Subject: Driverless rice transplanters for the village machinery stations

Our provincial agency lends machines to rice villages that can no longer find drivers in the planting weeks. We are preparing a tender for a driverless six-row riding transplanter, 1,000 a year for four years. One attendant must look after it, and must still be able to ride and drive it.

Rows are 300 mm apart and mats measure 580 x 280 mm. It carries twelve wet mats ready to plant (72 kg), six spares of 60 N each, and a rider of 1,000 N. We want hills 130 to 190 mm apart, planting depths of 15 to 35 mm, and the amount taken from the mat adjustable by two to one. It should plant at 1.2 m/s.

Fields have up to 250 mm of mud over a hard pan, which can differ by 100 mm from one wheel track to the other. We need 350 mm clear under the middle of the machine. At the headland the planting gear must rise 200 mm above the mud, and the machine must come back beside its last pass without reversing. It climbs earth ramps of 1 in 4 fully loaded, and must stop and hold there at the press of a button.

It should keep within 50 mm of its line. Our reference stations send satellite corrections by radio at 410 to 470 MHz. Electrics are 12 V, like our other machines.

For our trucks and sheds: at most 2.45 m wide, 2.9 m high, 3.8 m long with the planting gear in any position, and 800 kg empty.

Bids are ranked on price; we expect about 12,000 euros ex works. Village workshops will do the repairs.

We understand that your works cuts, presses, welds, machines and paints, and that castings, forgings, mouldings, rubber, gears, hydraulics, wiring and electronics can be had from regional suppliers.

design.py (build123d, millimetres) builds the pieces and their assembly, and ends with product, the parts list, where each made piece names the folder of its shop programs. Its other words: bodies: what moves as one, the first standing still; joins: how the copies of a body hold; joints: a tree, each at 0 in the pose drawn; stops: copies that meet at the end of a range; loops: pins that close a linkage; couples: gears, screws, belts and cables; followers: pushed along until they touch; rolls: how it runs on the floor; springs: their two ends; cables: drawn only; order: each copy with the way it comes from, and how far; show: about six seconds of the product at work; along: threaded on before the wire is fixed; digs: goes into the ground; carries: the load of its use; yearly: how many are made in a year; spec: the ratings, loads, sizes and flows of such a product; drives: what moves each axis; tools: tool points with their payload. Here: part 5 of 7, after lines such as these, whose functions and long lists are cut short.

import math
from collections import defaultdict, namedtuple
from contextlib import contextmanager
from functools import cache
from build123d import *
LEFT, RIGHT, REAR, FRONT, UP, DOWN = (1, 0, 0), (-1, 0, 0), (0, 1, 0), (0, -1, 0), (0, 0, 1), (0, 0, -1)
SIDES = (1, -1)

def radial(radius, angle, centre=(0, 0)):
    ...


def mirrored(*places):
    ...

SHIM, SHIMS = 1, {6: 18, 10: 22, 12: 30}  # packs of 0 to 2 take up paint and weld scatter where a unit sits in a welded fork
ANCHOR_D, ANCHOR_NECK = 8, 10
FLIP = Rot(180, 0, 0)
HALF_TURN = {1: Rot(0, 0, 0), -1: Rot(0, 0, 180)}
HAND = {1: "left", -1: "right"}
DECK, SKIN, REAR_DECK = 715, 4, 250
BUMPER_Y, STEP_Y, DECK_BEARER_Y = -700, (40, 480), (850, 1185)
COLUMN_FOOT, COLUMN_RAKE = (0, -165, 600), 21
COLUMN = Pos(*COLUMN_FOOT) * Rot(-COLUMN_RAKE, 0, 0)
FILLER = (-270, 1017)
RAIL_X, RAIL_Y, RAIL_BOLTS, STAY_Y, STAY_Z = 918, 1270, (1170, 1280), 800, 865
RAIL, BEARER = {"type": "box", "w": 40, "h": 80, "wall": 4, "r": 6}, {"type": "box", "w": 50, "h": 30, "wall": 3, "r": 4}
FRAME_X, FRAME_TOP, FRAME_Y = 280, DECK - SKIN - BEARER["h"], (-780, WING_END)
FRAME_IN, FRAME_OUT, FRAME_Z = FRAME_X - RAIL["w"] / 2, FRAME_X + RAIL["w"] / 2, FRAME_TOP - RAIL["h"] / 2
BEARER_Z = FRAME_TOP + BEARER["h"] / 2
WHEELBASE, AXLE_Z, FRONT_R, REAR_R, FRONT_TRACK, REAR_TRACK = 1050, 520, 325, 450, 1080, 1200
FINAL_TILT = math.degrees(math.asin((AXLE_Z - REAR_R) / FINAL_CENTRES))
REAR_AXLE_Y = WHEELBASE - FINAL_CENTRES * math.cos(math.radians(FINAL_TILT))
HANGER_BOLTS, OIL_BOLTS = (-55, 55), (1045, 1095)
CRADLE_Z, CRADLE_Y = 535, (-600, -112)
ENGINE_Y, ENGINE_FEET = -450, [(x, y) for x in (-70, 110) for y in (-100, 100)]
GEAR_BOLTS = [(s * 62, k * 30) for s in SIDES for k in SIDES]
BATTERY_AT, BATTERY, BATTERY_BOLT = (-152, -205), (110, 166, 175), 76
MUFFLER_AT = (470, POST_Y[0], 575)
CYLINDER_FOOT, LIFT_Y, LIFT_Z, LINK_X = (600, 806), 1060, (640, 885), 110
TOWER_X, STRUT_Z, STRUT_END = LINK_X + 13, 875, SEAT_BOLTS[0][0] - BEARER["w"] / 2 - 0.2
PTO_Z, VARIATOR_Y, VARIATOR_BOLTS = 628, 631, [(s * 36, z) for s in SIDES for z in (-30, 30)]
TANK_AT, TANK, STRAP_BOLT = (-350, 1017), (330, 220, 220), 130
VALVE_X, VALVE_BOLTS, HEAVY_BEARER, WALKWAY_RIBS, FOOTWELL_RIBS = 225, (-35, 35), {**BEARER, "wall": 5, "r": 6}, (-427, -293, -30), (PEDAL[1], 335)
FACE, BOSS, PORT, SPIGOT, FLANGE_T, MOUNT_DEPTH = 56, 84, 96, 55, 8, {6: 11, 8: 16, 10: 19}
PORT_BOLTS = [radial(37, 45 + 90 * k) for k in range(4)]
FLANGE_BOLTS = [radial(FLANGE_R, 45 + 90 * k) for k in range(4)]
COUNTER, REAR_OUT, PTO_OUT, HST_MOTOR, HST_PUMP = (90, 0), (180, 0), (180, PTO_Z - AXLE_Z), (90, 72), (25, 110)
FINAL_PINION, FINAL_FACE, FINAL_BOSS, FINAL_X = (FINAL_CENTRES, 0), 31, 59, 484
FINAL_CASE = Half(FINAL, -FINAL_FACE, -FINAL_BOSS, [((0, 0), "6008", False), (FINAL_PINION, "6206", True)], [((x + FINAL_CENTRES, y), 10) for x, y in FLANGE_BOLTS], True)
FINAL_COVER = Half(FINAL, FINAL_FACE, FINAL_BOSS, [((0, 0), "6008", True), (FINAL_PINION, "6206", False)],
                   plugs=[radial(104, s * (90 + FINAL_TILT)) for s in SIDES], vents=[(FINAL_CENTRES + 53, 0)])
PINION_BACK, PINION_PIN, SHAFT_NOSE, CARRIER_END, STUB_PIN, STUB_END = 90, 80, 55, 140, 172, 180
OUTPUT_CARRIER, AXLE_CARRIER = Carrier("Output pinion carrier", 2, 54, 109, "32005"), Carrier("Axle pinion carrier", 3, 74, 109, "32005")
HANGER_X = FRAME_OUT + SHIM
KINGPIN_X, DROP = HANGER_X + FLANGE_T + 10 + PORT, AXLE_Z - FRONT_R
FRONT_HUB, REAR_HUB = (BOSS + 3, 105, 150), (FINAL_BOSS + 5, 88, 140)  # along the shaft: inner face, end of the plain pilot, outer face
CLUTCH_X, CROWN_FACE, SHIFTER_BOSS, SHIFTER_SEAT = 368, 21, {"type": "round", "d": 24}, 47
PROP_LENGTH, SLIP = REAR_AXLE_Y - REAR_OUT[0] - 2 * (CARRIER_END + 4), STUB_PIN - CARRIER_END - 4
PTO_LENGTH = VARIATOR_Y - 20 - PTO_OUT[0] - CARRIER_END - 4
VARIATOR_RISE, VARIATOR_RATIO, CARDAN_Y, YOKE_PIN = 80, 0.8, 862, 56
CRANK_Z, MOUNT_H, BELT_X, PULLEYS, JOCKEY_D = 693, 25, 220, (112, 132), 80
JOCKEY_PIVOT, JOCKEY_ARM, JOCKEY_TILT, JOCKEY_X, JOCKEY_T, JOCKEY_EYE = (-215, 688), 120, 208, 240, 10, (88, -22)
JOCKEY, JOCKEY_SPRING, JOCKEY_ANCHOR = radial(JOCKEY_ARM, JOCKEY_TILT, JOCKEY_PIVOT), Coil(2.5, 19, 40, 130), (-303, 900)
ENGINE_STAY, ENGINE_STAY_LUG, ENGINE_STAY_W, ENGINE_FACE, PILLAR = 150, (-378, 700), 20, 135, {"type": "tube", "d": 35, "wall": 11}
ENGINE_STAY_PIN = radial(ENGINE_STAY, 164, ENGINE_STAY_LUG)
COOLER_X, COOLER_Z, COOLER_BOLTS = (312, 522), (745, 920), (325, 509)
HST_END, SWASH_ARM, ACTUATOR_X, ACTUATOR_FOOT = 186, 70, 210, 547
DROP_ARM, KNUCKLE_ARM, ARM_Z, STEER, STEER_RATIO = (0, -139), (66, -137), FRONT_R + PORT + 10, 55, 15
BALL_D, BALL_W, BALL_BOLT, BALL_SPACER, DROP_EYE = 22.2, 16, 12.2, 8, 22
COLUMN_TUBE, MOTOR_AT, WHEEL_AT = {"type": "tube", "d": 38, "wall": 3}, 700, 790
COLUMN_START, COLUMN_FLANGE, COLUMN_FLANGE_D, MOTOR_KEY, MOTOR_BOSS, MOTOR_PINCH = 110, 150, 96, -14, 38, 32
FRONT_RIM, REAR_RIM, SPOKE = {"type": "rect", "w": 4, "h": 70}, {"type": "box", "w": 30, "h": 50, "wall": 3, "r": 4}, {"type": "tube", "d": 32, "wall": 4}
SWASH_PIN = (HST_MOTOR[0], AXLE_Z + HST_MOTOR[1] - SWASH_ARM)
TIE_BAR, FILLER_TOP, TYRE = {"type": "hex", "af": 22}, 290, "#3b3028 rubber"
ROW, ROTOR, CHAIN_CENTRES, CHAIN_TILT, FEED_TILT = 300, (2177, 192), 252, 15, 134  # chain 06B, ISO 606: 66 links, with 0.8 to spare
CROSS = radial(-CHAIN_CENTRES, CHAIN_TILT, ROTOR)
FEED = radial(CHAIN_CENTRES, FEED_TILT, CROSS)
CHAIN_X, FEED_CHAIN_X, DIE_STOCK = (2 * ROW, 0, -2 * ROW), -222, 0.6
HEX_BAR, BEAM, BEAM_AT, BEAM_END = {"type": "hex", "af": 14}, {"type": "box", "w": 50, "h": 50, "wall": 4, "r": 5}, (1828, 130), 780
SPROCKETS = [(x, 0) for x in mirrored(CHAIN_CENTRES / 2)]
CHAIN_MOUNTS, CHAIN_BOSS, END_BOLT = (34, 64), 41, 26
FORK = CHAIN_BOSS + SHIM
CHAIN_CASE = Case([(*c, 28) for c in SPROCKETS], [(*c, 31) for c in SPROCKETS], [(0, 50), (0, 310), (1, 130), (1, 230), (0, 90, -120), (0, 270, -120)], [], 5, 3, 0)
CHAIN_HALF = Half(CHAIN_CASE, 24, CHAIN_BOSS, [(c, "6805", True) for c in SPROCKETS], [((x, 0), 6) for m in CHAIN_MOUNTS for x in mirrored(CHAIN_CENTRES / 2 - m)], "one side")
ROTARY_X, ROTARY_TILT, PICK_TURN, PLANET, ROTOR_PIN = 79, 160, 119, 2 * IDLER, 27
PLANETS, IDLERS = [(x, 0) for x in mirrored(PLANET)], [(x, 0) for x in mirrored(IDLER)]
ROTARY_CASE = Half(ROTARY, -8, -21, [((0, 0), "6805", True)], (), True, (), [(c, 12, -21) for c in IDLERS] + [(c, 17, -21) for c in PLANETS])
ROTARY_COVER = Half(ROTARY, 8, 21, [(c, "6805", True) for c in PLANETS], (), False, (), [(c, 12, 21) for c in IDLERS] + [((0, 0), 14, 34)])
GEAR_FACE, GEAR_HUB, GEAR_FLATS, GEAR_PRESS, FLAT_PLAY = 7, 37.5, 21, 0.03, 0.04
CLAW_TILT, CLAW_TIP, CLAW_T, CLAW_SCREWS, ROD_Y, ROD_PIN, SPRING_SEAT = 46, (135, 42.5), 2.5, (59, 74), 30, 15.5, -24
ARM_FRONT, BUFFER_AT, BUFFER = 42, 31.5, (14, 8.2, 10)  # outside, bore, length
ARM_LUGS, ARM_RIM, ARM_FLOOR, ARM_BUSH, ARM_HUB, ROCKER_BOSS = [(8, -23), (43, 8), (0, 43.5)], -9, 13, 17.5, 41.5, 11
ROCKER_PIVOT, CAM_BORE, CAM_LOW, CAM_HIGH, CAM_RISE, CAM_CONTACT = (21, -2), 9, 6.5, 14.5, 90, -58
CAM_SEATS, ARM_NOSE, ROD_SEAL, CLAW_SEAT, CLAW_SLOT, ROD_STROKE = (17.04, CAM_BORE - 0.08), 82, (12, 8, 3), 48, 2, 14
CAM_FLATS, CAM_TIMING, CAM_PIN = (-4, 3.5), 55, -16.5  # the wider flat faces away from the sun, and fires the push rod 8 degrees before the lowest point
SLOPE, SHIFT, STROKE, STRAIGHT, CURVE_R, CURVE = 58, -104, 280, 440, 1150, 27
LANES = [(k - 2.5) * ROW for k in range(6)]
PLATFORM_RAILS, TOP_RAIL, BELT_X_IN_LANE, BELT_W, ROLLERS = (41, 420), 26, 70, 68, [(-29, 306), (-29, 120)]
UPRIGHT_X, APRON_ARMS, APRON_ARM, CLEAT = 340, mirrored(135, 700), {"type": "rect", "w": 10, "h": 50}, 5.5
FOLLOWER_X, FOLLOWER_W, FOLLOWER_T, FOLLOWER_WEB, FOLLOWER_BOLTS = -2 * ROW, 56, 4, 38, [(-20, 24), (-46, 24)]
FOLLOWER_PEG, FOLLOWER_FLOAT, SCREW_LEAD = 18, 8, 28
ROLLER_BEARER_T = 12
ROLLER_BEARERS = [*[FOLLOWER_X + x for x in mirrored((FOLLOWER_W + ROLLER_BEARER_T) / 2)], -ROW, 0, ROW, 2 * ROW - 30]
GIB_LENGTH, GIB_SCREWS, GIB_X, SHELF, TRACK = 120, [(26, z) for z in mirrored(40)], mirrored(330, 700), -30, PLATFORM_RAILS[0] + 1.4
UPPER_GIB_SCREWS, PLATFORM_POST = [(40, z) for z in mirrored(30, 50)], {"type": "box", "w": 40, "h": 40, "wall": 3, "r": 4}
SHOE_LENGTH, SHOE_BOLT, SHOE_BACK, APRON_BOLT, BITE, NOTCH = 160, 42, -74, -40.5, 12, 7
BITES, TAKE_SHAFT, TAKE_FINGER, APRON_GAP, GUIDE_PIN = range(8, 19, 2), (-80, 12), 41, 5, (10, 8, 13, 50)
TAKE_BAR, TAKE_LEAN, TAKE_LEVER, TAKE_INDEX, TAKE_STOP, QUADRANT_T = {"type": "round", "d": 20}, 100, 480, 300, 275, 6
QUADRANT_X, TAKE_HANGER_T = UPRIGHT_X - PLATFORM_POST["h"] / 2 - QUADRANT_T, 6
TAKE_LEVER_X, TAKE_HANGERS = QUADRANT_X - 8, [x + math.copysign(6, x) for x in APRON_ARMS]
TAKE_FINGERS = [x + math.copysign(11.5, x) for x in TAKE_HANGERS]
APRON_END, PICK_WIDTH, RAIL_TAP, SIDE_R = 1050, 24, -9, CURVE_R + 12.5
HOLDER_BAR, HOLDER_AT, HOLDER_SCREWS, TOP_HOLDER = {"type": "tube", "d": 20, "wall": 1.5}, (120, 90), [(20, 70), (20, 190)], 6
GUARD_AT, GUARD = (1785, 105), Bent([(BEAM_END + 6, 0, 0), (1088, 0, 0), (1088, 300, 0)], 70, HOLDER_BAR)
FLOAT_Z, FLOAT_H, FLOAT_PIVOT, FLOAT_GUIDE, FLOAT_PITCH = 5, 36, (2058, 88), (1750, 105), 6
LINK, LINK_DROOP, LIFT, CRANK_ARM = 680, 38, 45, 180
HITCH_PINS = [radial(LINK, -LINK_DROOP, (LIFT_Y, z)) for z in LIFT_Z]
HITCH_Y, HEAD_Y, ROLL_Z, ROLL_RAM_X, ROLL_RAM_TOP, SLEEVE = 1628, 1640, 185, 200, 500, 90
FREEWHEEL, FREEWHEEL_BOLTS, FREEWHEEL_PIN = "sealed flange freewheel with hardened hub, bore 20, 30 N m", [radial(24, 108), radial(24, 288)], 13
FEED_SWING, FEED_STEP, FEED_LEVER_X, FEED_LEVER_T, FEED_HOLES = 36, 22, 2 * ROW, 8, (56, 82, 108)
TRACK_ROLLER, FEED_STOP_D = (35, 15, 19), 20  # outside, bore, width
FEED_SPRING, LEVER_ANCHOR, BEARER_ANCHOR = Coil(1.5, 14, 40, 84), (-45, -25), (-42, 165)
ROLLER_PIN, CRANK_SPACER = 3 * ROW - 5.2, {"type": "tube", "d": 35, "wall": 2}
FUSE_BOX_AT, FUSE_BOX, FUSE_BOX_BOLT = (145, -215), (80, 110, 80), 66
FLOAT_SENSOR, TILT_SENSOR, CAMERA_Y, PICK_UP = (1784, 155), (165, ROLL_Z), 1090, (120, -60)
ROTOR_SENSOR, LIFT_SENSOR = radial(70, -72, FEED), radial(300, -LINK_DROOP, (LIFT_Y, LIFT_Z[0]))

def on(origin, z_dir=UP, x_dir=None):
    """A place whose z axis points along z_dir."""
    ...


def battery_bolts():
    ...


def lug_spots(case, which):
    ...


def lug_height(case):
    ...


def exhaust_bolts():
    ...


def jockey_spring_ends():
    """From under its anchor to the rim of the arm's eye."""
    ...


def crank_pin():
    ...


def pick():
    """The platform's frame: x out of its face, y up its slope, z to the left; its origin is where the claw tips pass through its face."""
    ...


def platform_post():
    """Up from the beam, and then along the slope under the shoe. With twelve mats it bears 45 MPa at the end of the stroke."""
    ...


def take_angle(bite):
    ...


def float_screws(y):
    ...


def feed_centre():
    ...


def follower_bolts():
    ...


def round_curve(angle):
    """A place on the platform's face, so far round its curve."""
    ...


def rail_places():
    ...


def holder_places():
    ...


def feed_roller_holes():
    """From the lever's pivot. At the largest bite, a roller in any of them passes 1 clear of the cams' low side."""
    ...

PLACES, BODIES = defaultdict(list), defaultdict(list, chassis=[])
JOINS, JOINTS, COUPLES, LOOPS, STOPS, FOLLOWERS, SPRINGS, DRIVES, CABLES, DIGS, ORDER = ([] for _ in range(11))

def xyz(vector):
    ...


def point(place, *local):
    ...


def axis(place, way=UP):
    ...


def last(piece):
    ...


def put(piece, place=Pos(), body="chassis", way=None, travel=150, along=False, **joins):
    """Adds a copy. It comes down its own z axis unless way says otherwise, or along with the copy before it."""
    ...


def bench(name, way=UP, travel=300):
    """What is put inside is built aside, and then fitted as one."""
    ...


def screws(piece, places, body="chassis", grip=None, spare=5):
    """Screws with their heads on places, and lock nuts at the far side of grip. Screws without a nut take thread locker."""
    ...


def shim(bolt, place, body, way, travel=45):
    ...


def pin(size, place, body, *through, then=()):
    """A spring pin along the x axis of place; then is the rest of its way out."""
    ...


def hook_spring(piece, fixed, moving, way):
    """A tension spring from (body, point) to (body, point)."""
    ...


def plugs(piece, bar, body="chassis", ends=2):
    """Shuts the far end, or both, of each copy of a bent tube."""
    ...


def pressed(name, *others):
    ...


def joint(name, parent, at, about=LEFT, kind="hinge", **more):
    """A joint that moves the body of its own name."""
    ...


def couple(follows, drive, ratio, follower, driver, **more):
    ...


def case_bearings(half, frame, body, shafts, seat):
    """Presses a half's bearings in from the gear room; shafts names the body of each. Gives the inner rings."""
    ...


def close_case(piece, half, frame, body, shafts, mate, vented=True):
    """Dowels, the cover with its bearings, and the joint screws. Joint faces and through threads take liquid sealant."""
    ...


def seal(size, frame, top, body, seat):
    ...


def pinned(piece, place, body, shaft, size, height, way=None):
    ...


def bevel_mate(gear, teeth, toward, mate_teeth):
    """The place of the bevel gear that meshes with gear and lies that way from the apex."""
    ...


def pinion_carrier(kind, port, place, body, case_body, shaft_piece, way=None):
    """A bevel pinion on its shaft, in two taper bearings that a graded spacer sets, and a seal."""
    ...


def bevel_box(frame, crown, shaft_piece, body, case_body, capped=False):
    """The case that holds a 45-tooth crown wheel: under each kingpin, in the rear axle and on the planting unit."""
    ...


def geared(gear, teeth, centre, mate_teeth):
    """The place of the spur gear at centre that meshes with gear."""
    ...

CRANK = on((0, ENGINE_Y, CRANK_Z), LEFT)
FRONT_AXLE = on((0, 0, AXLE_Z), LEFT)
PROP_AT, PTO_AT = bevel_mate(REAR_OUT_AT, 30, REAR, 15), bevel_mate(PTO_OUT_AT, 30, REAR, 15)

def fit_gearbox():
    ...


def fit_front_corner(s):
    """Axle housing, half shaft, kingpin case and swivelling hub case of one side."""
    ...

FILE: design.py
def hanger_bolts(y):
    """Each nut is held up inside the rail, and its bolt is turned in from outside."""
    for s in SIDES:
        for k in HANGER_BOLTS:
            put("Lock nut M12", on((s * FRAME_IN, y + k, FRAME_Z), (-s, 0, 0)), way=DOWN, travel=55)
            seat = on((s * FRAME_OUT, y + k, FRAME_Z), (s, 0, 0))
            shim(12, seat, "chassis", (0, math.copysign(1, k), 0), 30)
            screws("Hex bolt M12x70", [seat * Pos(0, 0, SHIM + FLANGE_T)])

def fit_front_axle():
    with bench("front axle", DOWN, 500):
        fit_gearbox()
        for s in SIDES:
            fit_front_corner(s)
        pinned("Pump pulley", FRONT_AXLE * Pos(*HST_PUMP, BELT_X), "pump", "Pump shaft-1", "8x45", -21, [(50, 0, 0), (0, 0, 200)])
        for piece, place, stub in (("Propeller shaft", PROP_AT, "Output pinion-1"), ("Planting shaft", PTO_AT, "Output pinion-2")):
            pin("6x30", place * Pos(0, 0, STUB_PIN), piece.lower(), stub, put(piece, place * Pos(0, 0, CARRIER_END + 4), piece.lower()))
    hanger_bolts(0)
    box = on((0, VARIATOR_Y, PTO_Z), REAR)
    put("Variator", box, travel=70)
    shaft = put("Variator input", on(box.position, FRONT, axis(PTO_AT, LEFT)), "planting shaft", along=True)
    put("Variator output", box * Pos(0, -VARIATOR_RISE, 140), "variator output", along=True)
    screws("Hex bolt M8x20", [on((x, VARIATOR_Y - 6, PTO_Z + z), FRONT) for x, z in VARIATOR_BOLTS], spare=60)
    pin("6x30", PTO_AT * Pos(0, 0, CARRIER_END + 4 + PTO_LENGTH - SLIP), "planting shaft", shaft, "Planting shaft-1")
    joint("variator output", "chassis", point(box, 0, -VARIATOR_RISE, 0), REAR)
    couple("planting shaft", "variator output", 1 / VARIATOR_RATIO, shaft, "Variator output-1", unit=True)  # set to 160 from hill to hill, with its clutch shut


def fit_rear_axle():
    centre, body = (0, REAR_AXLE_Y, AXLE_Z), "rear cross shaft"
    pinion_at = on(centre, FRONT, axis(PROP_AT, LEFT))
    crown_at = bevel_mate(pinion_at, 15, LEFT, 45)
    with bench("rear axle", [(0, 50, 0), (0, 0, -500)]):
        crown = bevel_box(on(centre, LEFT, FRONT), crown_at, "Rear cross shaft", body, "chassis")
        pinion = pinion_carrier(AXLE_CARRIER, on(centre, FRONT), pinion_at, "propeller shaft", "chassis", "Axle pinion")
        for s in SIDES:
            out, wheel = (s, 0, 0), f"{HAND[s]} rear wheel"
            side, shaft = on(centre, out, (0, s, 0)), on(centre, out, axis(crown_at, LEFT))
            case_at = on((s * FINAL_X, WHEELBASE, REAR_R), out, (0, *radial(1, 180 - FINAL_TILT)))
            flanges = side * Pos(0, 0, BOSS), case_at * Pos(*FINAL_PINION, -FINAL_BOSS) * FLIP
            shifter = on((s * CLUTCH_X, REAR_AXLE_Y - SHIFTER_SEAT, AXLE_Z), FRONT)
            with bench(f"{HAND[s]} rear housing", out, 400):
                tube = put("Rear axle tube", on(centre, out, FRONT))
                put("Rear hanger", side * Pos(0, 0, HANGER_X), weld=tube)
                put("Shifter boss", shifter, weld=tube)
                for flange in flanges:
                    put("Rear axle flange", flange, way=axis(flange, DOWN), weld=tube)
            screws("Hex bolt M10x25", [flanges[0] * Pos(*c, FLANGE_T) for c in FLANGE_BOLTS])
            with bench(f"{HAND[s]} rear final drive", out):
                case, small_at = put("Final drive case", case_at), shaft * Pos(0, 0, FINAL_X)
                rings, large_at = case_bearings(FINAL_CASE, case_at, "chassis", [wheel, body], case), geared(small_at, 13, case_at.position, 72)
                small = put("Final pinion", small_at, body, press=rings[1])
                with bench(wheel + " shaft", out):
                    hub_shaft = put("Rear hub shaft", large_at, wheel, press=rings[0])
                    large = put("Final gear", large_at, wheel, travel=200)
                for name, ring in zip((hub_shaft, small), close_case("Final drive cover", FINAL_COVER, case_at, "chassis", [wheel, body], case)):
                    pressed(name, ring)
                seal("6008", case_at, FINAL_BOSS, "chassis", last("Final drive cover"))
                seal("6206", small_at, -FINAL_BOSS, "chassis", case)
                put("Side clutch", shaft * Pos(0, 0, CLUTCH_X), body, (-s, 0, 0))
            screws("Hex bolt M10x25", [flanges[1] * Pos(*c, FLANGE_T) for c in FLANGE_BOLTS])
            put("Clutch shifter", shifter, travel=40)
            joint(wheel, "chassis", case_at.position)
            couple(wheel, body, -13 / 72, large, small)
    hanger_bolts(REAR_AXLE_Y)
    pin("6x30", pinion_at * Pos(0, 0, STUB_PIN), "propeller shaft", pinion, "Propeller shaft-1")
    joint(body, "chassis", centre)
    couple(body, "propeller shaft", 1 / 3, crown, pinion)
    # 10 cc at 150 bar (210 peak) drive all four wheels and the planting unit: 2000 N m at the rear axle, through 99.7 to 1 at 0.85
    DRIVES.append({"joint": "hydrostatic motor", "by": ["Hydrostatic unit-1", "Motor shaft-1"], "rated": 23, "peak": 33, "speed": 18000, "brake": True})


def fit_ram(name, pieces, foot, head, about, bodies, travel, way):
    """A cylinder pinned between two bodies: the barrel swings, the rod slides, and its eye closes the loop."""
    run = Vector(head) - Vector(foot)
    by = [put(pieces[0], on(foot, run, about), name + " barrel", way), put(pieces[1], on(head, run, about), name, along=True)]
    joint(name + " barrel", bodies[0], foot, about, range=[-20, 20])
    joint(name, name + " barrel", head, run.normalized(), "slide", range=travel)
    LOOPS.append({"between": [name, bodies[1]], "at": xyz(head), "axis": xyz(about)})
    return by


def fit_jockey():
    body, pivot, wheel = "jockey arm", on((JOCKEY_X, *JOCKEY_PIVOT), LEFT) * Rot(0, 0, JOCKEY_TILT), on((BELT_X, *JOCKEY), LEFT)
    with bench(body, [(-6, 0, 0), (0, 0, 400)]):
        arm = put("Jockey arm", pivot, body)
        put("Jockey bush", pivot * Pos(0, 0, JOCKEY_T) * FLIP, body, LEFT, 20, press=arm)
        put("Jockey stud", wheel, body, RIGHT, 30)
        put("Jockey wheel", wheel, "jockey wheel", along=True)
    put("Shoulder screw 12", on((FRAME_IN - 8, *JOCKEY_PIVOT), RIGHT), way=[(-36, 0, 0), (0, 0, 500)])
    put("Spring anchor", on((FRAME_IN - 8, *JOCKEY_ANCHOR), RIGHT), travel=20, press="Jockey lug-1")
    top, low = jockey_spring_ends()
    hook_spring("Jockey spring", ("chassis", top), (body, low), [(0, -30, 0), (0, 0, 500)])
    joint(body, "chassis", pivot.position, range=[-15, 10], holds_by=["Jockey wheel-1", "V-belt-1"])
    joint("jockey wheel", body, wheel.position)
    couple("jockey wheel", "crankshaft", None, "Jockey wheel-1", "Engine pulley-1", belt="V-belt-1", crossed=True)


def fit_power():
    engine = Pos(0, ENGINE_Y, CRANK_Z)
    with bench("engine", travel=400):
        put("Engine", engine)
        put("Crankshaft", CRANK, "crankshaft", along=True)
        pinned("Engine pulley", CRANK * Pos(0, 0, BELT_X), "crankshaft", "Crankshaft-1", "8x45", -21)
        for x, y in ENGINE_FEET:
            put("Engine mount", Pos(x, ENGINE_Y + y, CRADLE_Z), way=DOWN)
    for x, y in ENGINE_FEET:
        put("Lock nut M10", on((x, ENGINE_Y + y, CRADLE_Z - 5), DOWN), travel=40)
    put("Stay pillar", on((ENGINE_FACE, *ENGINE_STAY_PIN), LEFT), way=UP)
    stay = on((FRAME_IN - ENGINE_STAY_W, *ENGINE_STAY_LUG), LEFT, Vector(0, *ENGINE_STAY_PIN) - (0, *ENGINE_STAY_LUG))
    put("Engine stay", stay, way=UP)
    screws("Hex bolt M12x150", [on((FRAME_IN, *ENGINE_STAY_PIN), LEFT)])
    screws("Hex bolt M12x60", [stay * FLIP], grip=ENGINE_STAY_W + 10)
    fit_jockey()
    put("Oil tank", way=[(10, 0, 0), (0, 0, 400)])
    screws("Hex bolt M12x60", [on((FRAME_IN, y, FRAME_Z), RIGHT) for y in OIL_BOLTS])
    put("Oil cooler", way=[(0, 5, 0), (700, 0, 0)])
    screws("Hex bolt M6x60", [on((x, STAY_Y - BEARER["w"] / 2, STAY_Z), FRONT) for x in COOLER_BOLTS])
    put("V-belt", on((BELT_X, 0, 0), LEFT), way="wound")
    put("Muffler", engine, way=[(15, 0, 0), (0, 0, -400)])
    screws("Hex bolt M8x20", [engine * on(c, LEFT) * Pos(0, 0, 8) for c in exhaust_bolts()])
    screws("Hex bolt M8x70", [on((MUFFLER_AT[0], MUFFLER_AT[1] + 25, BEARER_Z), REAR)], grip=54)
    joint("crankshaft", "chassis", CRANK.position)
    couple("pump", "crankshaft", None, "Pump pulley-1", "Engine pulley-1", belt="V-belt-1")
    DRIVES.append({"joint": "crankshaft", "by": ["Engine-1", "Crankshaft-1"], "rated": 36, "peak": 44, "speed": 21600})
    foot, head = (ACTUATOR_X, STEP_Y[1], ACTUATOR_FOOT), (ACTUATOR_X, *SWASH_PIN)
    by = fit_ram("speed actuator", ("Speed actuator", "Speed actuator rod"), foot, head, LEFT, ("chassis", "swash plate"), [-20, 20], DOWN)
    put("Shoulder screw 10", on(foot, LEFT) * Pos(0, 0, -8), travel=40)
    put("Shoulder screw 10", on(head, LEFT) * Pos(0, 0, -8), "swash plate", travel=40)
    DRIVES.append({"joint": "speed actuator", "by": by, "rated": 500, "peak": 700, "speed": 20, "brake": True})
    put("Battery", Pos(*BATTERY_AT, CRADLE_Z), way=[(0, 0, 10), (0, 40, 0), (0, 0, 500)])
    put("Battery strap", Pos(BATTERY_AT[0], battery_bolts()[0][1], CRADLE_Z), travel=200)
    screws("Hex bolt M6x20", [Pos(*c, CRADLE_Z + 3) for c in battery_bolts()], grip=8)
    put("Fuse box", Pos(*FUSE_BOX_AT, CRADLE_Z), way=[(0, 0, 10), (0, 50, 0), (0, 0, 500)])
    screws("Hex bolt M6x20", [Pos(FUSE_BOX_AT[0], FUSE_BOX_AT[1] + y, CRADLE_Z + 4) for y in mirrored(FUSE_BOX_BOLT)], grip=9)
    put("Valve block", Pos(VALVE_X, CYLINDER_FOOT[0], DECK - SKIN))
    screws("Hex bolt M6x60", [Pos(VALVE_X + x, CYLINDER_FOOT[0], DECK - SKIN + 45) for x in VALVE_BOLTS])
    tank = Pos(*TANK_AT, FRAME_TOP + 3)
    put("Fuel tank", tank, travel=350)
    put("Fuel cap", Pos(*FILLER, FRAME_TOP + 3 + FILLER_TOP), travel=300, press="Fuel tank-1")
    put("Fuel pick-up", tank * Pos(*PICK_UP, TANK[2]), travel=300, press="Fuel tank-1")
    put("Tank strap", tank * Pos(-40, 0, 0) * Rot(0, 0, 90), travel=300)
    screws("Hex bolt M6x20", [tank * Pos(-40, y, 3) for y in mirrored(STRAP_BOLT)], grip=6)


def fit_steering():
    foot = Pos(*COLUMN_FOOT)
    put("Steering gear", foot, way=[(0, 190, 0), (0, 0, 400)])
    put("Steering input", COLUMN, "steering wheel", along=True)
    put("Drop arm", foot, "steering", along=True)
    screws("Hex bolt M10x25", [on((x, COLUMN_FOOT[1] + y, CRADLE_Z - 5), DOWN) for x, y in GEAR_BOLTS])
    joint("steering", "chassis", COLUMN_FOOT, UP, range=[-STEER, STEER])
    joint("steering wheel", "chassis", COLUMN_FOOT, axis(COLUMN))
    couple("steering wheel", "steering", STEER_RATIO, "Steering input-1", "Drop arm-1", unit=True)


def fit_column():
    body, motor = "steering wheel", COLUMN * Pos(0, 0, MOTOR_AT)
    with bench("steering shaft", axis(COLUMN), 800):
        shaft = put("Steering shaft", COLUMN, body)
        pin("6x30", COLUMN * Pos(0, 0, 50), body, shaft)
    by = [put("Steering motor", motor, travel=200, clamp="Column tube-1"), put("Steering rotor", motor, body, along=True)]
    screws("Cap screw M8x25", [motor * on((*c, MOTOR_KEY), LEFT) for c in ((MOTOR_BOSS, 0), (12, MOTOR_PINCH))])
    pin("6x30", motor * Pos(0, 0, 72), body, shaft, by[1])
    pinned("Steering wheel", COLUMN * Pos(0, 0, WHEEL_AT), body, shaft, "6x30", 12)
    DRIVES.append({"joint": "steering", "by": by, "rated": 125, "peak": 250, "speed": 40})


def fit_wheels():
    with bench("column", axis(COLUMN), 150):
        put("Column flange", COLUMN * Pos(0, 0, COLUMN_FLANGE), way=axis(COLUMN, DOWN), weld=put("Column tube", COLUMN))
    screws("Hex bolt M8x20", [COLUMN * Pos(*c, COLUMN_FLANGE + FLANGE_T) for c in PORT_BOLTS])
    for s in SIDES:
        out, body, z = (s, 0, 0), f"{HAND[s]} tie rod", ARM_Z + 8 + BALL_SPACER + BALL_W / 2
        ends = Vector(0, COLUMN_FOOT[1] + DROP_ARM[1], z - s * BALL_W / 2), Vector(s * (KINGPIN_X + KNUCKLE_ARM[0]), KNUCKLE_ARM[1], z)  # the inner ends share a bolt
        holders, up = ("steering", f"{HAND[s]} knuckle"), Vector(UP) - Vector(UP).project_to_line(ends[1] - ends[0])
        with bench(body, FRONT, 100):
            put("Tie rod", on(ends[0], ends[1] - ends[0], up), body)
            for (a, b), holder in zip((ends, ends[::-1]), holders):
                with bench(f"rod end {len(PLACES['Rod end']) + 1}", xyz((a - b).normalized()), 40):
                    put("Rod end", on(a, b - a, up), body)
                    put("Rod end ball", Pos(*a), holder, along=True)
                    put("Thin nut M12", on(a, b - a, up) * Pos(0, 0, 30), body, travel=30)
        inner, outer = (Pos(*end) * Pos(0, 0, BALL_W / 2) for end in ends)
        put("Rod end spacer", outer * Pos(0, 0, -BALL_W - BALL_SPACER), holders[1], FRONT, 60)
        screws("Hex bolt M12x60", [outer], holders[1], BALL_W + BALL_SPACER + 8)
        if s < 0:
            screws("Hex bolt M12x70", [inner * Pos(0, 0, -2 * BALL_W - DROP_EYE) * FLIP], holders[0], 2 * BALL_W + DROP_EYE)
        joint(body, "steering", ends[0], UP, range=[-50, 50])
        LOOPS.append({"between": [body, f"{HAND[s]} knuckle"], "at": xyz(ends[1]), "axis": UP})

        body, k = f"{HAND[s]} front wheel", SIDES.index(s)
        axle = PLACES["Front hub shaft"][k] * FLIP
        middle = axle * Pos(0, 0, FRONT_TRACK / 2 - KINGPIN_X)
        with bench(body, out):
            hub = put("Front hub", axle, body)
            web = put("Wheel disc", middle * Pos(0, 0, -2), body, weld=hub)
            rim = put("Front rim", middle, body, weld=web)
            for n in range(6):
                put("Wheel rib", middle * Rot(0, 0, 30 + 60 * n) * Pos(0, -2.5, -2) * Rot(-90, 0, 0), body, (-s, 0, 0), weld=[hub, web, rim])
            put("Front tyre", middle, body, glue=rim)  # vulcanised onto the rim
        screws("End screw M12x25", [axle * Pos(0, 0, FRONT_HUB[2])], body)

        body, axle = f"{HAND[s]} rear wheel", PLACES["Rear hub shaft"][k]
        middle = axle * Pos(0, 0, REAR_TRACK / 2 - FINAL_X)
        with bench(body, out):
            hub = put("Rear hub", axle, body)
            web = put("Spoke plate", middle * Pos(0, 0, SPOKE["d"] / 2 - 4), body, weld=hub)
            spokes = [put("Spoke", middle * Pos(0, 0, -4) * Rot(0, 0, 120 * n) * Rot(0, 90, 0), body, (-s, 0, 0), weld=web) for n in range(3)]
            put("Spoke plate", middle * Pos(0, 0, -SPOKE["d"] / 2 - 10), body, (-s, 0, 0), weld=[hub, *spokes])  # the two plates box the spokes in
            rim = put("Rear rim", middle, body, weld=spokes)
            put("Rear tyre", middle, body, glue=rim)  # vulcanised onto the rim
        screws("End screw M12x25", [axle * Pos(0, 0, REAR_HUB[2])], body)


def side_view(x, thickness):
    """The place of a plate that is drawn in (y, z), with its middle at x."""
    return on((x - thickness / 2, 0, 0), LEFT)


def link_pin(piece, at, body, reach, holders, size="6x30", pins_from=UP):
    place = on((0, *at), LEFT, pins_from)
    name = put(piece, place, body, travel=2 * reach + 12)
    for z in mirrored(reach):
        pin(size, place * Pos(0, 0, z), body, name)
    pressed(name, *holders)


def fit_lift():
    fit_cardan()
    foot, head = (0, *CYLINDER_FOOT), (0, *crank_pin())
    by = fit_ram("lift cylinder", ("Lift cylinder", "Lift rod"), foot, head, LEFT, ("chassis", "lift"), [-135, 5], [(0, 700, 0), (0, 0, 400)])
    link_pin("Cylinder pin", CYLINDER_FOOT, "chassis", 29.5, ["Cylinder lug-1", "Cylinder lug-2"])
    with bench("top link", REAR):
        tube = put("Top link", on((0, LIFT_Y, LIFT_Z[1]), (0, *radial(1, -LINK_DROOP))), "top link")
        for at in ((LIFT_Y, LIFT_Z[1]), HITCH_PINS[1]):
            sleeve = put("Link sleeve", on((2.2 - TOWER_X, *at), LEFT), "top link", weld=tube)
            for s in SIDES:
                put("Link bush", on((s * (TOWER_X - 2.2), *at), (-s, 0, 0)), "top link", (s, 0, 0), press=sleeve)
    link_pin("Link pin", (LIFT_Y, LIFT_Z[1]), "chassis", TOWER_X + 11.5, ["Tower plate-1", "Tower plate-2"])
    with bench("hitch", REAR):
        back = put("Hitch plate", on((0, HITCH_Y + 10, 0), FRONT), "hitch")
        cheeks = [put("Hitch cheek", side_view(x, 8), "hitch", FRONT, weld=back) for x in mirrored(TOWER_X + 4)]
        mouth = on((0, HEAD_Y - 1.6, ROLL_Z), FRONT)
        sleeve = put("Roll sleeve", mouth, "hitch", weld=back)
        for place in (mouth, mouth * Pos(0, 0, SLEEVE) * FLIP):
            put("Roll bush", place, "hitch", axis(place, DOWN), press=sleeve)
    links, slant = [], (0, *radial(1, 150))
    for s in SIDES:
        inward, pivots = (-s, 0, 0), (((LIFT_Y, LIFT_Z[0]), "chassis"), (HITCH_PINS[0], "hitch"))
        with bench(f"{HAND[s]} lower link", DOWN, 700):
            links.append(put("Lower link", side_view(s * (TOWER_X - 8.1), 12), "lift"))
            for at, _ in pivots:
                put("Link bush", on((s * (TOWER_X - 2.1), *at), inward), "lift", (s, 0, 0), press=links[-1])
        for at, body in pivots:
            put("Shoulder screw 20", on((s * TOWER_X, *at), inward), body, travel=54)
            put("Lock nut M16", on((s * (TOWER_X + 8), *at), (s, 0, 0)), body, travel=28)
        put("Crank spacer", on(head, (s, 0, 0), slant), "lift", [(0, -60, 0), (0, 0, 300)])
    link_pin("Crank pin", crank_pin(), "lift", TOWER_X - 22, links, "6x36", slant)
    link_pin("Link pin", HITCH_PINS[1], "hitch", TOWER_X + 11.5, cheeks)
    studded("Tilt sensor", on((TOWER_X - 2.1, *LIFT_SENSOR), LEFT, (0, *radial(-1, -LINK_DROOP))), 12, "lift", 25)  # the lift's height
    joint("lift", "chassis", (0, LIFT_Y, LIFT_Z[0]), range=[0, LIFT])
    joint("hitch", "lift", (0, *HITCH_PINS[0]), range=[-LIFT - 1, 1])
    joint("top link", "chassis", (0, LIFT_Y, LIFT_Z[1]), range=[-1, LIFT + 1])
    LOOPS.append({"between": ["top link", "hitch"], "at": (0, *HITCH_PINS[1]), "axis": LEFT})
    DRIVES.append({"joint": "lift", "by": by, "rated": 2400, "peak": 3000, "speed": 15, "brake": True})  # 120 bar on the rod side; the brake is a lock valve


def fit_cardan():
    """From the variator to the feed box; its five joints follow lift, roll and the planting drive."""
    front, rear = Vector(0, CARDAN_Y, PTO_Z + VARIATOR_RISE), Vector(0, FEED[0] - STUB_PIN - YOKE_PIN, FEED[1])
    run = (rear - front).normalized()
    across = Vector(LEFT).cross(run)
    yoke = put("Cardan yoke", on(front, FRONT), "variator output", REAR, 700)
    for piece, place, body in (("cross", on(front, run), "front cross"), ("tube", on(front, run, across), "cardan tube"), ("slider", on(rear, -run, across), "cardan slider"),
                               ("cross", on(rear, run), "rear cross"), ("yoke", on(rear, REAR), "feed pinion")):
        put("Cardan " + piece, place, body, along=True)
    pin("6x30", on(front, FRONT) * Pos(0, 0, YOKE_PIN), "variator output", yoke, "Variator output-1")
    joint("front cross", "variator output", front, range=[-70, 70])
    joint("cardan tube", "front cross", front, across, range=[-40, 40])
    joint("cardan slider", "cardan tube", rear, run, "slide", range=[-60, 100])
    joint("rear cross", "cardan slider", rear, across, range=[-40, 40])
    LOOPS.extend({"between": ["rear cross", "feed pinion"], "at": xyz(rear + (x, 0, 0)), "axis": LEFT} for x in mirrored(23))


def fit_unit_frame():
    y, z = BEAM_AT
    beam = put("Beam", on((0, y, z), LEFT), "unit")
    for s in SIDES:
        put("Carrier plate", side_view(s * (FORK + 2.5), 5), "unit", (s, 0, 0), 800, weld=beam)
    cheeks = [put("Head cheek", side_view(x, 8), "unit", (x / abs(x), 0, 0), 800, weld=beam) for x in mirrored(BOSS + SHIM + 4)]
    head = put("Head plate", on((0, HEAD_Y + 10, 0), FRONT), "unit", weld=cheeks)
    put("Roll pin", on((0, HEAD_Y, ROLL_Z), FRONT), "unit", weld=head)
    put("Roll pad", on((ROLL_RAM_X, HEAD_Y, ROLL_Z), FRONT), "unit", weld=head)
    put("Feed case bracket", side_view(FEED_CHAIN_X - CHAIN_BOSS - 2.5, 5), "unit", RIGHT, 800, weld=beam)
    for s in SIDES:
        for k in mirrored(-FORK - 2.5):
            put("Carrier plate", side_view(s * (CHAIN_X[0] + k), 5), "unit", (s, 0, 0), 300, weld=beam)
        end = put("End plate", side_view(s * (BEAM_END + 3), 6), "unit", (s, 0, 0), weld=beam)
        put("Apron guard", Pos(0, *GUARD_AT) * Rot(0, 90 - 90 * s, 0), "unit", (s, 0, 0), weld=end)
        put("Platform post", Pos(s * UPRIGHT_X, 0, 0), "unit", weld=beam)
    for x, hanger in zip(APRON_ARMS, TAKE_HANGERS):
        arm = put("Apron arm", Pos(x, 0, 0), "unit", weld=beam)
        put("Take hanger", pick() * Pos(*TAKE_SHAFT, hanger - TAKE_HANGER_T / 2), "unit", axis(pick(), LEFT), weld=arm)
    put("Take quadrant", pick() * Pos(*TAKE_SHAFT, QUADRANT_X), "unit", RIGHT, 50, weld="Platform post-1")
    for k, x in enumerate(mirrored(UPRIGHT_X), 1):
        put("Box plug 40x40", Pos(x, 0, 0) * on(platform_post().points[-1], axis(pick(), REAR)), "unit", travel=18, press=f"Platform post-{k}")
    plugs("Apron guard", GUARD, "unit", 1)


def fit_chain_case(x, tilt, body, turn):
    """A chain case from the cross shaft to the shaft of body. Gives its two sprockets and its chain."""
    frame = on((x, *radial(CHAIN_CENTRES / 2, tilt, CROSS)), LEFT, (0, *radial(1, tilt)))
    shafts, other = [body, "cross shaft"], frame * FLIP
    slack = other if body == "feed shaft" else frame
    centres = [on(point(frame, *c), LEFT) * spin for c, spin in zip(SPROCKETS, (turn, Pos()))]

    def fit_half(place, flip):
        for centre, shaft, ring in zip(centres, shafts, case_bearings(CHAIN_HALF, place, "unit", shafts, put("Chain case half", place, "unit"))):
            put("Bearing sleeve", centre * flip, shaft, press=ring)
            seal("6805", centre * flip, CHAIN_BOSS, "unit", last("Chain case half"))

    fit_half(other, FLIP)
    with bench(f"chain of {body}", LEFT):
        wheels = [put("Sprocket", centre, shaft) for centre, shaft in zip(centres, shafts)]
        chain = put("Chain", slack, "unit", "wound")
    put("Chain leaf spring", slack, "unit", LEFT)
    with bench(f"chain cover of {body}", LEFT):
        fit_half(frame, Pos())
    screws("Cap screw M5x16", [half * Pos(*c, lug_height(CHAIN_CASE)) for half in (frame, other) for c in lug_spots(CHAIN_CASE, CHAIN_CASE.lugs) if c[1] < 0], "unit")
    return wheels, chain


def fit_arm(name, rotor, centre, side, cam_shaft, turn):
    """One planting arm with its cam, rocker, sprung push rod and claw."""
    frame = on(centre, RIGHT, (0, *radial(1, 180 + CLAW_TILT)))
    out, rocker_body, rod_body = (side, 0, 0), name + " rocker", name + " push rod"
    arm = put(f"{HAND[side].title()} planting arm", frame, name, out)
    screws("Cap screw M5x8", [frame * on((0, -GEAR_FLATS / 2 - 8, side * (ARM_HUB - 4.5)), FRONT)], name)
    cam = put("Cam", frame * Pos(0, 0, side * (ARM_FLOOR - 4.2)) * Rot(0, 0, 180 + CLAW_TILT - turn - CAM_TIMING), rotor, out, glue=cam_shaft)
    rocker = put("Rocker", frame * Pos(0, 0, side * (ARM_FLOOR - 2.7)), rocker_body, out)
    put("Rocker pin", frame * on((*ROCKER_PIVOT, side * (ARM_FLOOR - 5.4)), (0, 0, -side)), name, press=arm)
    line = frame * on((0, ROD_Y, 0), LEFT, (0, 0, -side))
    spring = put("Push spring", line * Pos(0, 0, SPRING_SEAT + 0.5), name, out)
    put("Rod seal", line * Pos(0, 0, ARM_NOSE - ROD_SEAL[2]), name, travel=20, press=arm)
    # The cross pin ends each shot of 0.54 J on the buffer, which gives 1.6 at 700 N; the rocker stays off the cam
    buffer = put("Push rod buffer", line * Pos(0, 0, BUFFER_AT), name, out)
    push_rod = put("Push rod", line, rod_body, travel=120)
    cross_pin = pin("4x20", line * Pos(-2, 0, ROD_PIN), rod_body, push_rod)
    put("Arm cover", frame * Pos(0, 0, side * (ARM_RIM - 0.75) - 0.75), name, out)
    screws("Cap screw M4x8", [frame * on((*c, side * (ARM_RIM - 1.5)), (0, 0, -side)) for c in ARM_LUGS], name)
    claw = frame * on((0, CLAW_TIP[1] - CLAW_T, 0), REAR)
    DIGS.extend([put("Claw", claw, name, travel=30), push_rod])
    screws("Cap screw M4x8", [claw * Pos(x, 0, CLAW_T) for x in CLAW_SCREWS], name)
    joint(rocker_body, name, point(frame, *ROCKER_PIVOT), range=[-1, 27])
    joint(rod_body, name, line.position, axis(line), "slide", range=[-1, ROD_STROKE])
    STOPS.append({"joint": rod_body, "at": ROD_STROKE, "between": [cross_pin, buffer]})
    FOLLOWERS.extend([{"joint": rocker_body, "between": [rocker, cam], "toward": 1}, {"joint": rod_body, "between": [cross_pin, rocker], "toward": 1}])
    SPRINGS.append({"copy": spring, "from": [name, point(line, 0, 0, SPRING_SEAT + 0.5)], "to": [rod_body, point(line, 0, 0, ROD_PIN - 2)]})


def in_line(centre):
    """The place of an elliptical gear whose long axis lies along the rotary case."""
    return on(centre, LEFT, (0, *radial(1, ROTARY_TILT)))


def sleeved_gear(place, body, way):
    """Gives the sleeve, and the gear that is bonded onto its flats."""
    with bench(f"sleeved gear {len(PLACES['Gear sleeve']) + 1}", way, 150):
        sleeve = put("Gear sleeve", place, body)
        return sleeve, put("Sun and planet gear", in_line(place.position), body, axis(place, DOWN), glue=sleeve)


def fit_rotary(x, side, rotor, row):
    """A rotary case: a fixed sun, two idlers, and two planets that carry the arms."""
    out, inward = (side, 0, 0), (-side, 0, 0)
    frame = on((x + side * ROTARY_X, *ROTOR), out, (0, *radial(1, ROTARY_TILT)))
    level, names = (0, *radial(1, CLAW_TILT)), [f"row {row} arm {k}" for k in (1, 2)]
    case = put("Rotary case", frame, rotor)
    sun_at = on(frame.position, inward, level)
    rings = case_bearings(ROTARY_CASE, frame, rotor, ["unit"], case)
    sleeve, sun = sleeved_gear(sun_at, "unit", out)
    pressed(sleeve, *rings, last("Sun plate"))
    seal("6805", frame, ROTARY_CASE.top, rotor, case)
    planets, cam_shafts = [], []
    for name, idler_centre, centre, s in zip(names, IDLERS, PLANETS, SIDES):
        put("Dowel 12x40", frame * Pos(*idler_centre, -20), rotor, press=case)
        idler = put("Idler gear", in_line(point(frame, *idler_centre)), name + " idler", out)
        cam_shafts.append(put("Cam shaft", frame * Pos(*centre) * HALF_TURN[s], rotor, press=case))
        pin("4x24", frame * Pos(*centre, CAM_PIN) * Rot(0, 0, 90), rotor, case, cam_shafts[-1])
        planets.append(sleeved_gear(on(point(frame, *centre), out, level), name, out))
        joint(name + " idler", rotor, point(frame, *idler_centre))
        joint(name, rotor, point(frame, *centre))
        FOLLOWERS.append({"joint": name + " idler", "between": [idler, sun], "pushed": True})  # the ratio changes through the turn, so tooth pushes tooth
        FOLLOWERS.append({"joint": name, "between": [planets[-1][1], idler], "pushed": True})
    rings = close_case("Rotary cover", ROTARY_COVER, frame, rotor, names, case)
    for name, centre, (sleeve, _), ring, cam_shaft, turn in zip(names, PLANETS, planets, rings, cam_shafts, (0, 180)):
        pressed(sleeve, ring)
        seal("6805", frame * Pos(*centre), ROTARY_COVER.top, rotor, last("Rotary cover"))
        fit_arm(name, rotor, point(frame, *centre, ROW / 2 - ROTARY_X), side, cam_shaft, turn + ROTARY_TILT)


def fit_float(x, name):
    body, top = name + " float", FLOAT_Z + FLOAT_H
    with bench(body, DOWN, 150):
        DIGS.append(put("Float", Pos(x, 0, FLOAT_Z), body))
        for piece, (y, _) in (("Float pivot bracket", FLOAT_PIVOT), ("Float guide bracket", FLOAT_GUIDE)):
            for _, at in float_screws(y):
                put("Rivet nut", Pos(x, at, top), body, travel=30, crimp=last("Float"))
            put(piece, Pos(x, y, top), body)
            screws("Hex bolt M6x20", [Pos(x, c[1], top + 2.5) for c in float_screws(y)], body)
    screws("Hex bolt M8x110", [on((x + FORK + 5, *FLOAT_PIVOT), LEFT)], "unit", 2 * FORK + 10)
    guide = put("Spring pin 8x100", on((x, *FLOAT_GUIDE), LEFT), body, travel=105, press=last("Float guide bracket"))
    cheek = min(range(6), key=lambda k: abs(PLACES["Carrier plate"][k].position.X - x))
    joint(body, "unit", (x, *FLOAT_PIVOT), range=[-FLOAT_PITCH, 0])
    STOPS.extend({"joint": body, "at": end, "between": [guide, f"Carrier plate-{cheek + 1}"]} for end in (-FLOAT_PITCH, 0))


def fit_roller_bearer(frame, x, way=LEFT):
    with bench(f"roller bearer {len(PLACES['Roller bearer']) + 1}", way, 1900):
        bearer = put("Roller bearer", frame * Pos(0, 0, x - ROLLER_BEARER_T / 2), "platform")
        for centre in ROLLERS:
            put("Bearer bush", frame * Pos(*centre, x - ROLLER_BEARER_T / 2), "platform", RIGHT, press=bearer)


def fit_feed_lever(frame, shaft):
    """The lever on its freewheel, with a roller on each side, its stop and its return spring."""
    body, bearer, face = "feed lever", last("Roller bearer"), ROLLER_BEARERS[-1] + ROLLER_BEARER_T / 2
    pivot, half, width = frame * Pos(*ROLLERS[0], FEED_LEVER_X), FEED_LEVER_T / 2, TRACK_ROLLER[2]
    axle = pivot * Pos(*feed_roller_holes()[1])
    studded("Feed stop", frame * Pos(*follower_bolts()[0], face), ROLLER_BEARER_T, "platform")
    put("Spring anchor", frame * Pos(*BEARER_ANCHOR, face), "platform", travel=20, press=bearer)
    with bench(body, LEFT, 400):
        lever = put("Feed lever", pivot * Pos(0, 0, -half), body)
        put("Freewheel", pivot, body, RIGHT)
        hub = put("Freewheel hub", pivot, "mat feed", along=True)
        screws("Cap screw M5x16", [pivot * Pos(*c, half) for c in FREEWHEEL_BOLTS], body)
        put("Spring anchor", pivot * Pos(*LEVER_ANCHOR, -half) * FLIP, body, travel=20, press=lever)
        for s in SIDES:
            side = axle * on((0, 0, s * half), (0, 0, s))
            put("Track roller hub", side, body, travel=30)
            put("Track roller", side, f"{HAND[s]} track roller", along=True)
            joint(f"{HAND[s]} track roller", body, axle.position)
        put("Roller pin", axle * Pos(0, 0, half + width), body, travel=55)
        put("Circlip 15", axle * Pos(0, 0, -half - width) * FLIP, body, travel=10, snap="Roller pin-1")
    pin("6x30", pivot * Pos(0, 0, FREEWHEEL_PIN), "mat feed", shaft, hub)
    low, high = (Vector(point(place, 0, 0, ANCHOR_NECK)) for place in PLACES["Spring anchor"][-2:])
    hook = (high - low).normalized() * ANCHOR_D / 2
    hook_spring("Feed lever spring", ("platform", low + hook), (body, high - hook), axis(frame, (-1, -0.28, 0)))
    joint(body, "platform", pivot.position, range=[-FEED_SWING, 0])
    STOPS.extend({"joint": body, "at": end, "between": [lever, other]} for end, other in ((-FEED_SWING, "Lane-6"), (0, "Feed stop-1")))
    FOLLOWERS.append({"joint": body, "between": ["Track roller-1", "Feed cam-1"], "toward": 1})

def fit_mat_feed(frame):
    """Rollers and bearers are threaded onto both shafts from the left, lane by lane."""
    names, lines = ("mat feed", "belt idler"), [frame * Pos(*centre) for centre in ROLLERS]
    shafts = [put("Roller shaft", line, name, axis(frame, RIGHT)) for line, name in zip(lines, names)]
    for x in LANES:
        if x == LANES[1]:
            with bench("follower bracket", LEFT, 1900):
                put("Follower bracket", frame * on((0, feed_centre()[1] + FOLLOWER_WEB, FOLLOWER_X), REAR, UP), "platform")
                for s, at in zip(SIDES, ROLLER_BEARERS):
                    fit_roller_bearer(frame, at, (s, 0, 0))
                    screws("Hex bolt M8x30", [frame * on((*c, at + s * ROLLER_BEARER_T / 2), (0, 0, s)) for c in follower_bolts()], "platform", ROLLER_BEARER_T + FOLLOWER_T)
        elif x > LANES[1]:
            fit_roller_bearer(frame, ROLLER_BEARERS[LANES.index(x)])
        if x == LANES[-1]:
            fit_feed_lever(frame, shafts[0])
        for line, name, shaft in zip(lines, names, shafts):
            pin("6x45", line * Pos(0, 0, x), name, shaft, put("Feed roller", line * Pos(0, 0, x), name, travel=1900))
    for line, name, shaft in zip(lines, names, shafts):
        for z in mirrored(ROLLER_PIN):
            pin("6x30", line * Pos(0, 0, z), name, shaft)
        joint(name, "platform", line.position)
    for n, x in enumerate(LANES, 1):
        for k in mirrored(BELT_X_IN_LANE):
            belt = put("Feed belt", frame * Pos(0, 0, x + k), "platform", "threaded")
            couple("belt idler", "mat feed", None, f"Feed roller-{2 * n}", f"Feed roller-{2 * n - 1}", belt=belt)


def fit_apron():
    """The apron slides on four guide pins and rests on the fingers of the take shaft, whose lever a plunger locks."""
    frame, body = pick(), "take lever"
    line = frame * Pos(*TAKE_SHAFT)
    lever_at = line * Pos(0, 0, TAKE_LEVER_X) * Rot(0, 0, TAKE_LEAN)
    for k, x in enumerate(TAKE_HANGERS, 1):
        s = math.copysign(1, x)
        put("Bearer bush", line * on((0, 0, x + s * TAKE_HANGER_T / 2), (0, 0, -s)), "unit", (s, 0, 0), 15, press=f"Take hanger-{k}")
    put("Apron", frame, "apron", axis(frame, LEFT), 60)
    for x in APRON_ARMS:
        put("Apron guide pin", frame * on((APRON_BOLT, TRACK + 19 + APRON_GAP, x), FRONT), "unit", travel=65)
    fingers = [put("Take finger", line * Pos(0, 0, x - 6), body, axis(frame, RIGHT), 40) for x in TAKE_FINGERS]
    with bench(body, [(-12, 0, 0), axis(frame, (0, 600, 0))]):
        lever = put("Take lever", lever_at * Pos(0, 0, -6), body)
        stop = put("Spring pin 6x30", lever_at * Pos(TAKE_STOP, 0, -1.5), body, travel=35, press=lever)
        index = lever_at * Pos(TAKE_INDEX, 0, -6) * FLIP
        lock = [put("Plunger body", index, body, travel=25), put("Plunger pin", index, "take plunger", along=True)]
    shaft = put("Take shaft", line, body, travel=1500)
    for finger, x in zip(fingers, TAKE_FINGERS):
        pin("6x36", line * Pos(0, 0, x) * Rot(0, 0, -90), body, shaft, finger)
    pin("6x36", lever_at * Rot(0, 0, 90), body, shaft, lever)
    ends = [take_angle(BITES[-1]), take_angle(BITES[0])]
    joint(body, "unit", line.position, range=ends, after={"take plunger": 8}, holds_by=[lock[1], "Take quadrant-1"])
    joint("take plunger", body, index.position, RIGHT, "slide", range=[0, 8], holds_by=lock)
    joint("apron", "unit", frame.position, axis(frame, REAR), "slide", range=[BITE - BITES[-1] - 1, APRON_GAP])
    STOPS.extend({"joint": body, "at": end, "between": [stop, "Take quadrant-1"]} for end in ends)
    STOPS.extend({"joint": "take plunger", "at": end, "between": lock[::-1]} for end in (0, 8))
    FOLLOWERS.append({"joint": "apron", "between": ["Apron-1", fingers[0]], "toward": -1})


def fit_gibs(side):
    """The gibs below (-1) or above (1) the lower rail. Their screws go in from behind, so they are renewed with the platform in place."""
    for x in sorted(GIB_X):
        place = pick() * Pos(0, TRACK, x) * Rot(90 - 90 * side, 0, 0)
        put("Gib", place, "apron", *((LEFT, 1800) if side > 0 else (axis(place, LEFT), 60)))
        screws("Tapping screw 4.8x13", [place * on((SHELF, *c), RIGHT) for c in GIB_SCREWS], "apron", spare=15)


def fit_platform():
    frame, body = pick() * Pos(0, 0, SHIFT), "platform"
    face = axis(frame, LEFT)
    fit_gibs(-1)
    with bench(body, [axis(frame, (0, FOLLOWER_T + FOLLOWER_FLOAT + 1, 0)), axis(frame, (500, 0, 0))]):
        with bench("mat feed"):
            fit_mat_feed(frame)
        for place, s in zip(rail_places(), (-1, 1, 0)):
            put("Upper rail" if s > 0 else "Platform rail", frame * place, body, axis(frame, (0, s or 1, 0)))
            if s:
                screws("Cap screw M6x40", [frame * place * on((RAIL_TAP, s * 14, x), (0, s, 0)) for x in ROLLER_BEARERS], body)
        for x in LANES:
            lane = frame * Pos(0, 0, x)
            put("Lane", lane, body, face)
            put("Lane extension", lane * round_curve(TOP_RAIL) * on((4, 0, 0), LEFT, DOWN), body)
            screws("Cover screw M6x20", [lane * place * on((rise, 0, 0), LEFT) for place, rise in zip(rail_places(), (0, 0, 7))], body)
        for s in SIDES:
            out, end = (s, 0, 0), frame * Pos(0, 0, s * 3 * ROW)
            with bench(f"{HAND[s]} roller cheek", out):
                cheek = put("Roller cheek", end * Pos(0, 0, s * 1.5 - 1.5), body)
                for centre in ROLLERS:
                    put("Roller bush", end * on(centre, (0, 0, s)), body, (-s, 0, 0), press=cheek)
            put("Side member", end * Pos(0, 0, s * 13), body, out)
            screws("Cap screw M5x35", [end * place * on((RAIL_TAP, 0, s * 23), (0, 0, s)) for place in rail_places()], body)
    for place, piece, lanes in zip(holder_places(), ("Holder bar", "Top holder bar"), (LANES, ())):
        with bench(piece.lower(), face):
            bar = put(piece, frame * place * Pos(*HOLDER_AT), body)
            for s in SIDES:
                put("Holder post", frame * place * Pos(0, 0, s * (3 * ROW + 24.5) - 1.5), body, (s, 0, 0), weld=bar)
            for x in lanes:
                for k in mirrored(BELT_X_IN_LANE):
                    put("Holder rod", frame * Pos(0, 0, x + k), body, axis(frame, FRONT), weld=bar)
        screws("Tapping screw 4.8x13", [frame * place * on((*c, s * (3 * ROW + 26)), (0, 0, s)) for s in SIDES for c in HOLDER_SCREWS], body)
    fit_gibs(1)
    for x in mirrored(UPRIGHT_X):
        shoe = pick() * Pos(0, PLATFORM_RAILS[1], x)
        put("Upper gib", shoe, "unit", (x / abs(x), 0, 0), 700)
        screws("Tapping screw 4.8x13", [shoe * on((SHELF, *c), RIGHT) for c in UPPER_GIB_SCREWS], "unit", spare=15)
    stroke, (n, s) = [-STROKE / 2 - SHIFT, STROKE / 2 - SHIFT], feed_centre()
    joint("shuttle", "apron", frame.position, LEFT, "slide", range=stroke, moves=body)
    joint("follower", "unit", point(frame, n, s, FOLLOWER_X), LEFT, "slide", range=stroke)
    LOOPS.append({"between": ["follower", body], "type": "slot", "at": point(frame, n, s + FOLLOWER_WEB + FOLLOWER_T / 2, FOLLOWER_X), "axis": face, "along": axis(frame, REAR)})
    couple("follower", "feed shaft", SCREW_LEAD / 360, "Follower block-1", "Feed screw-1", unit=True)
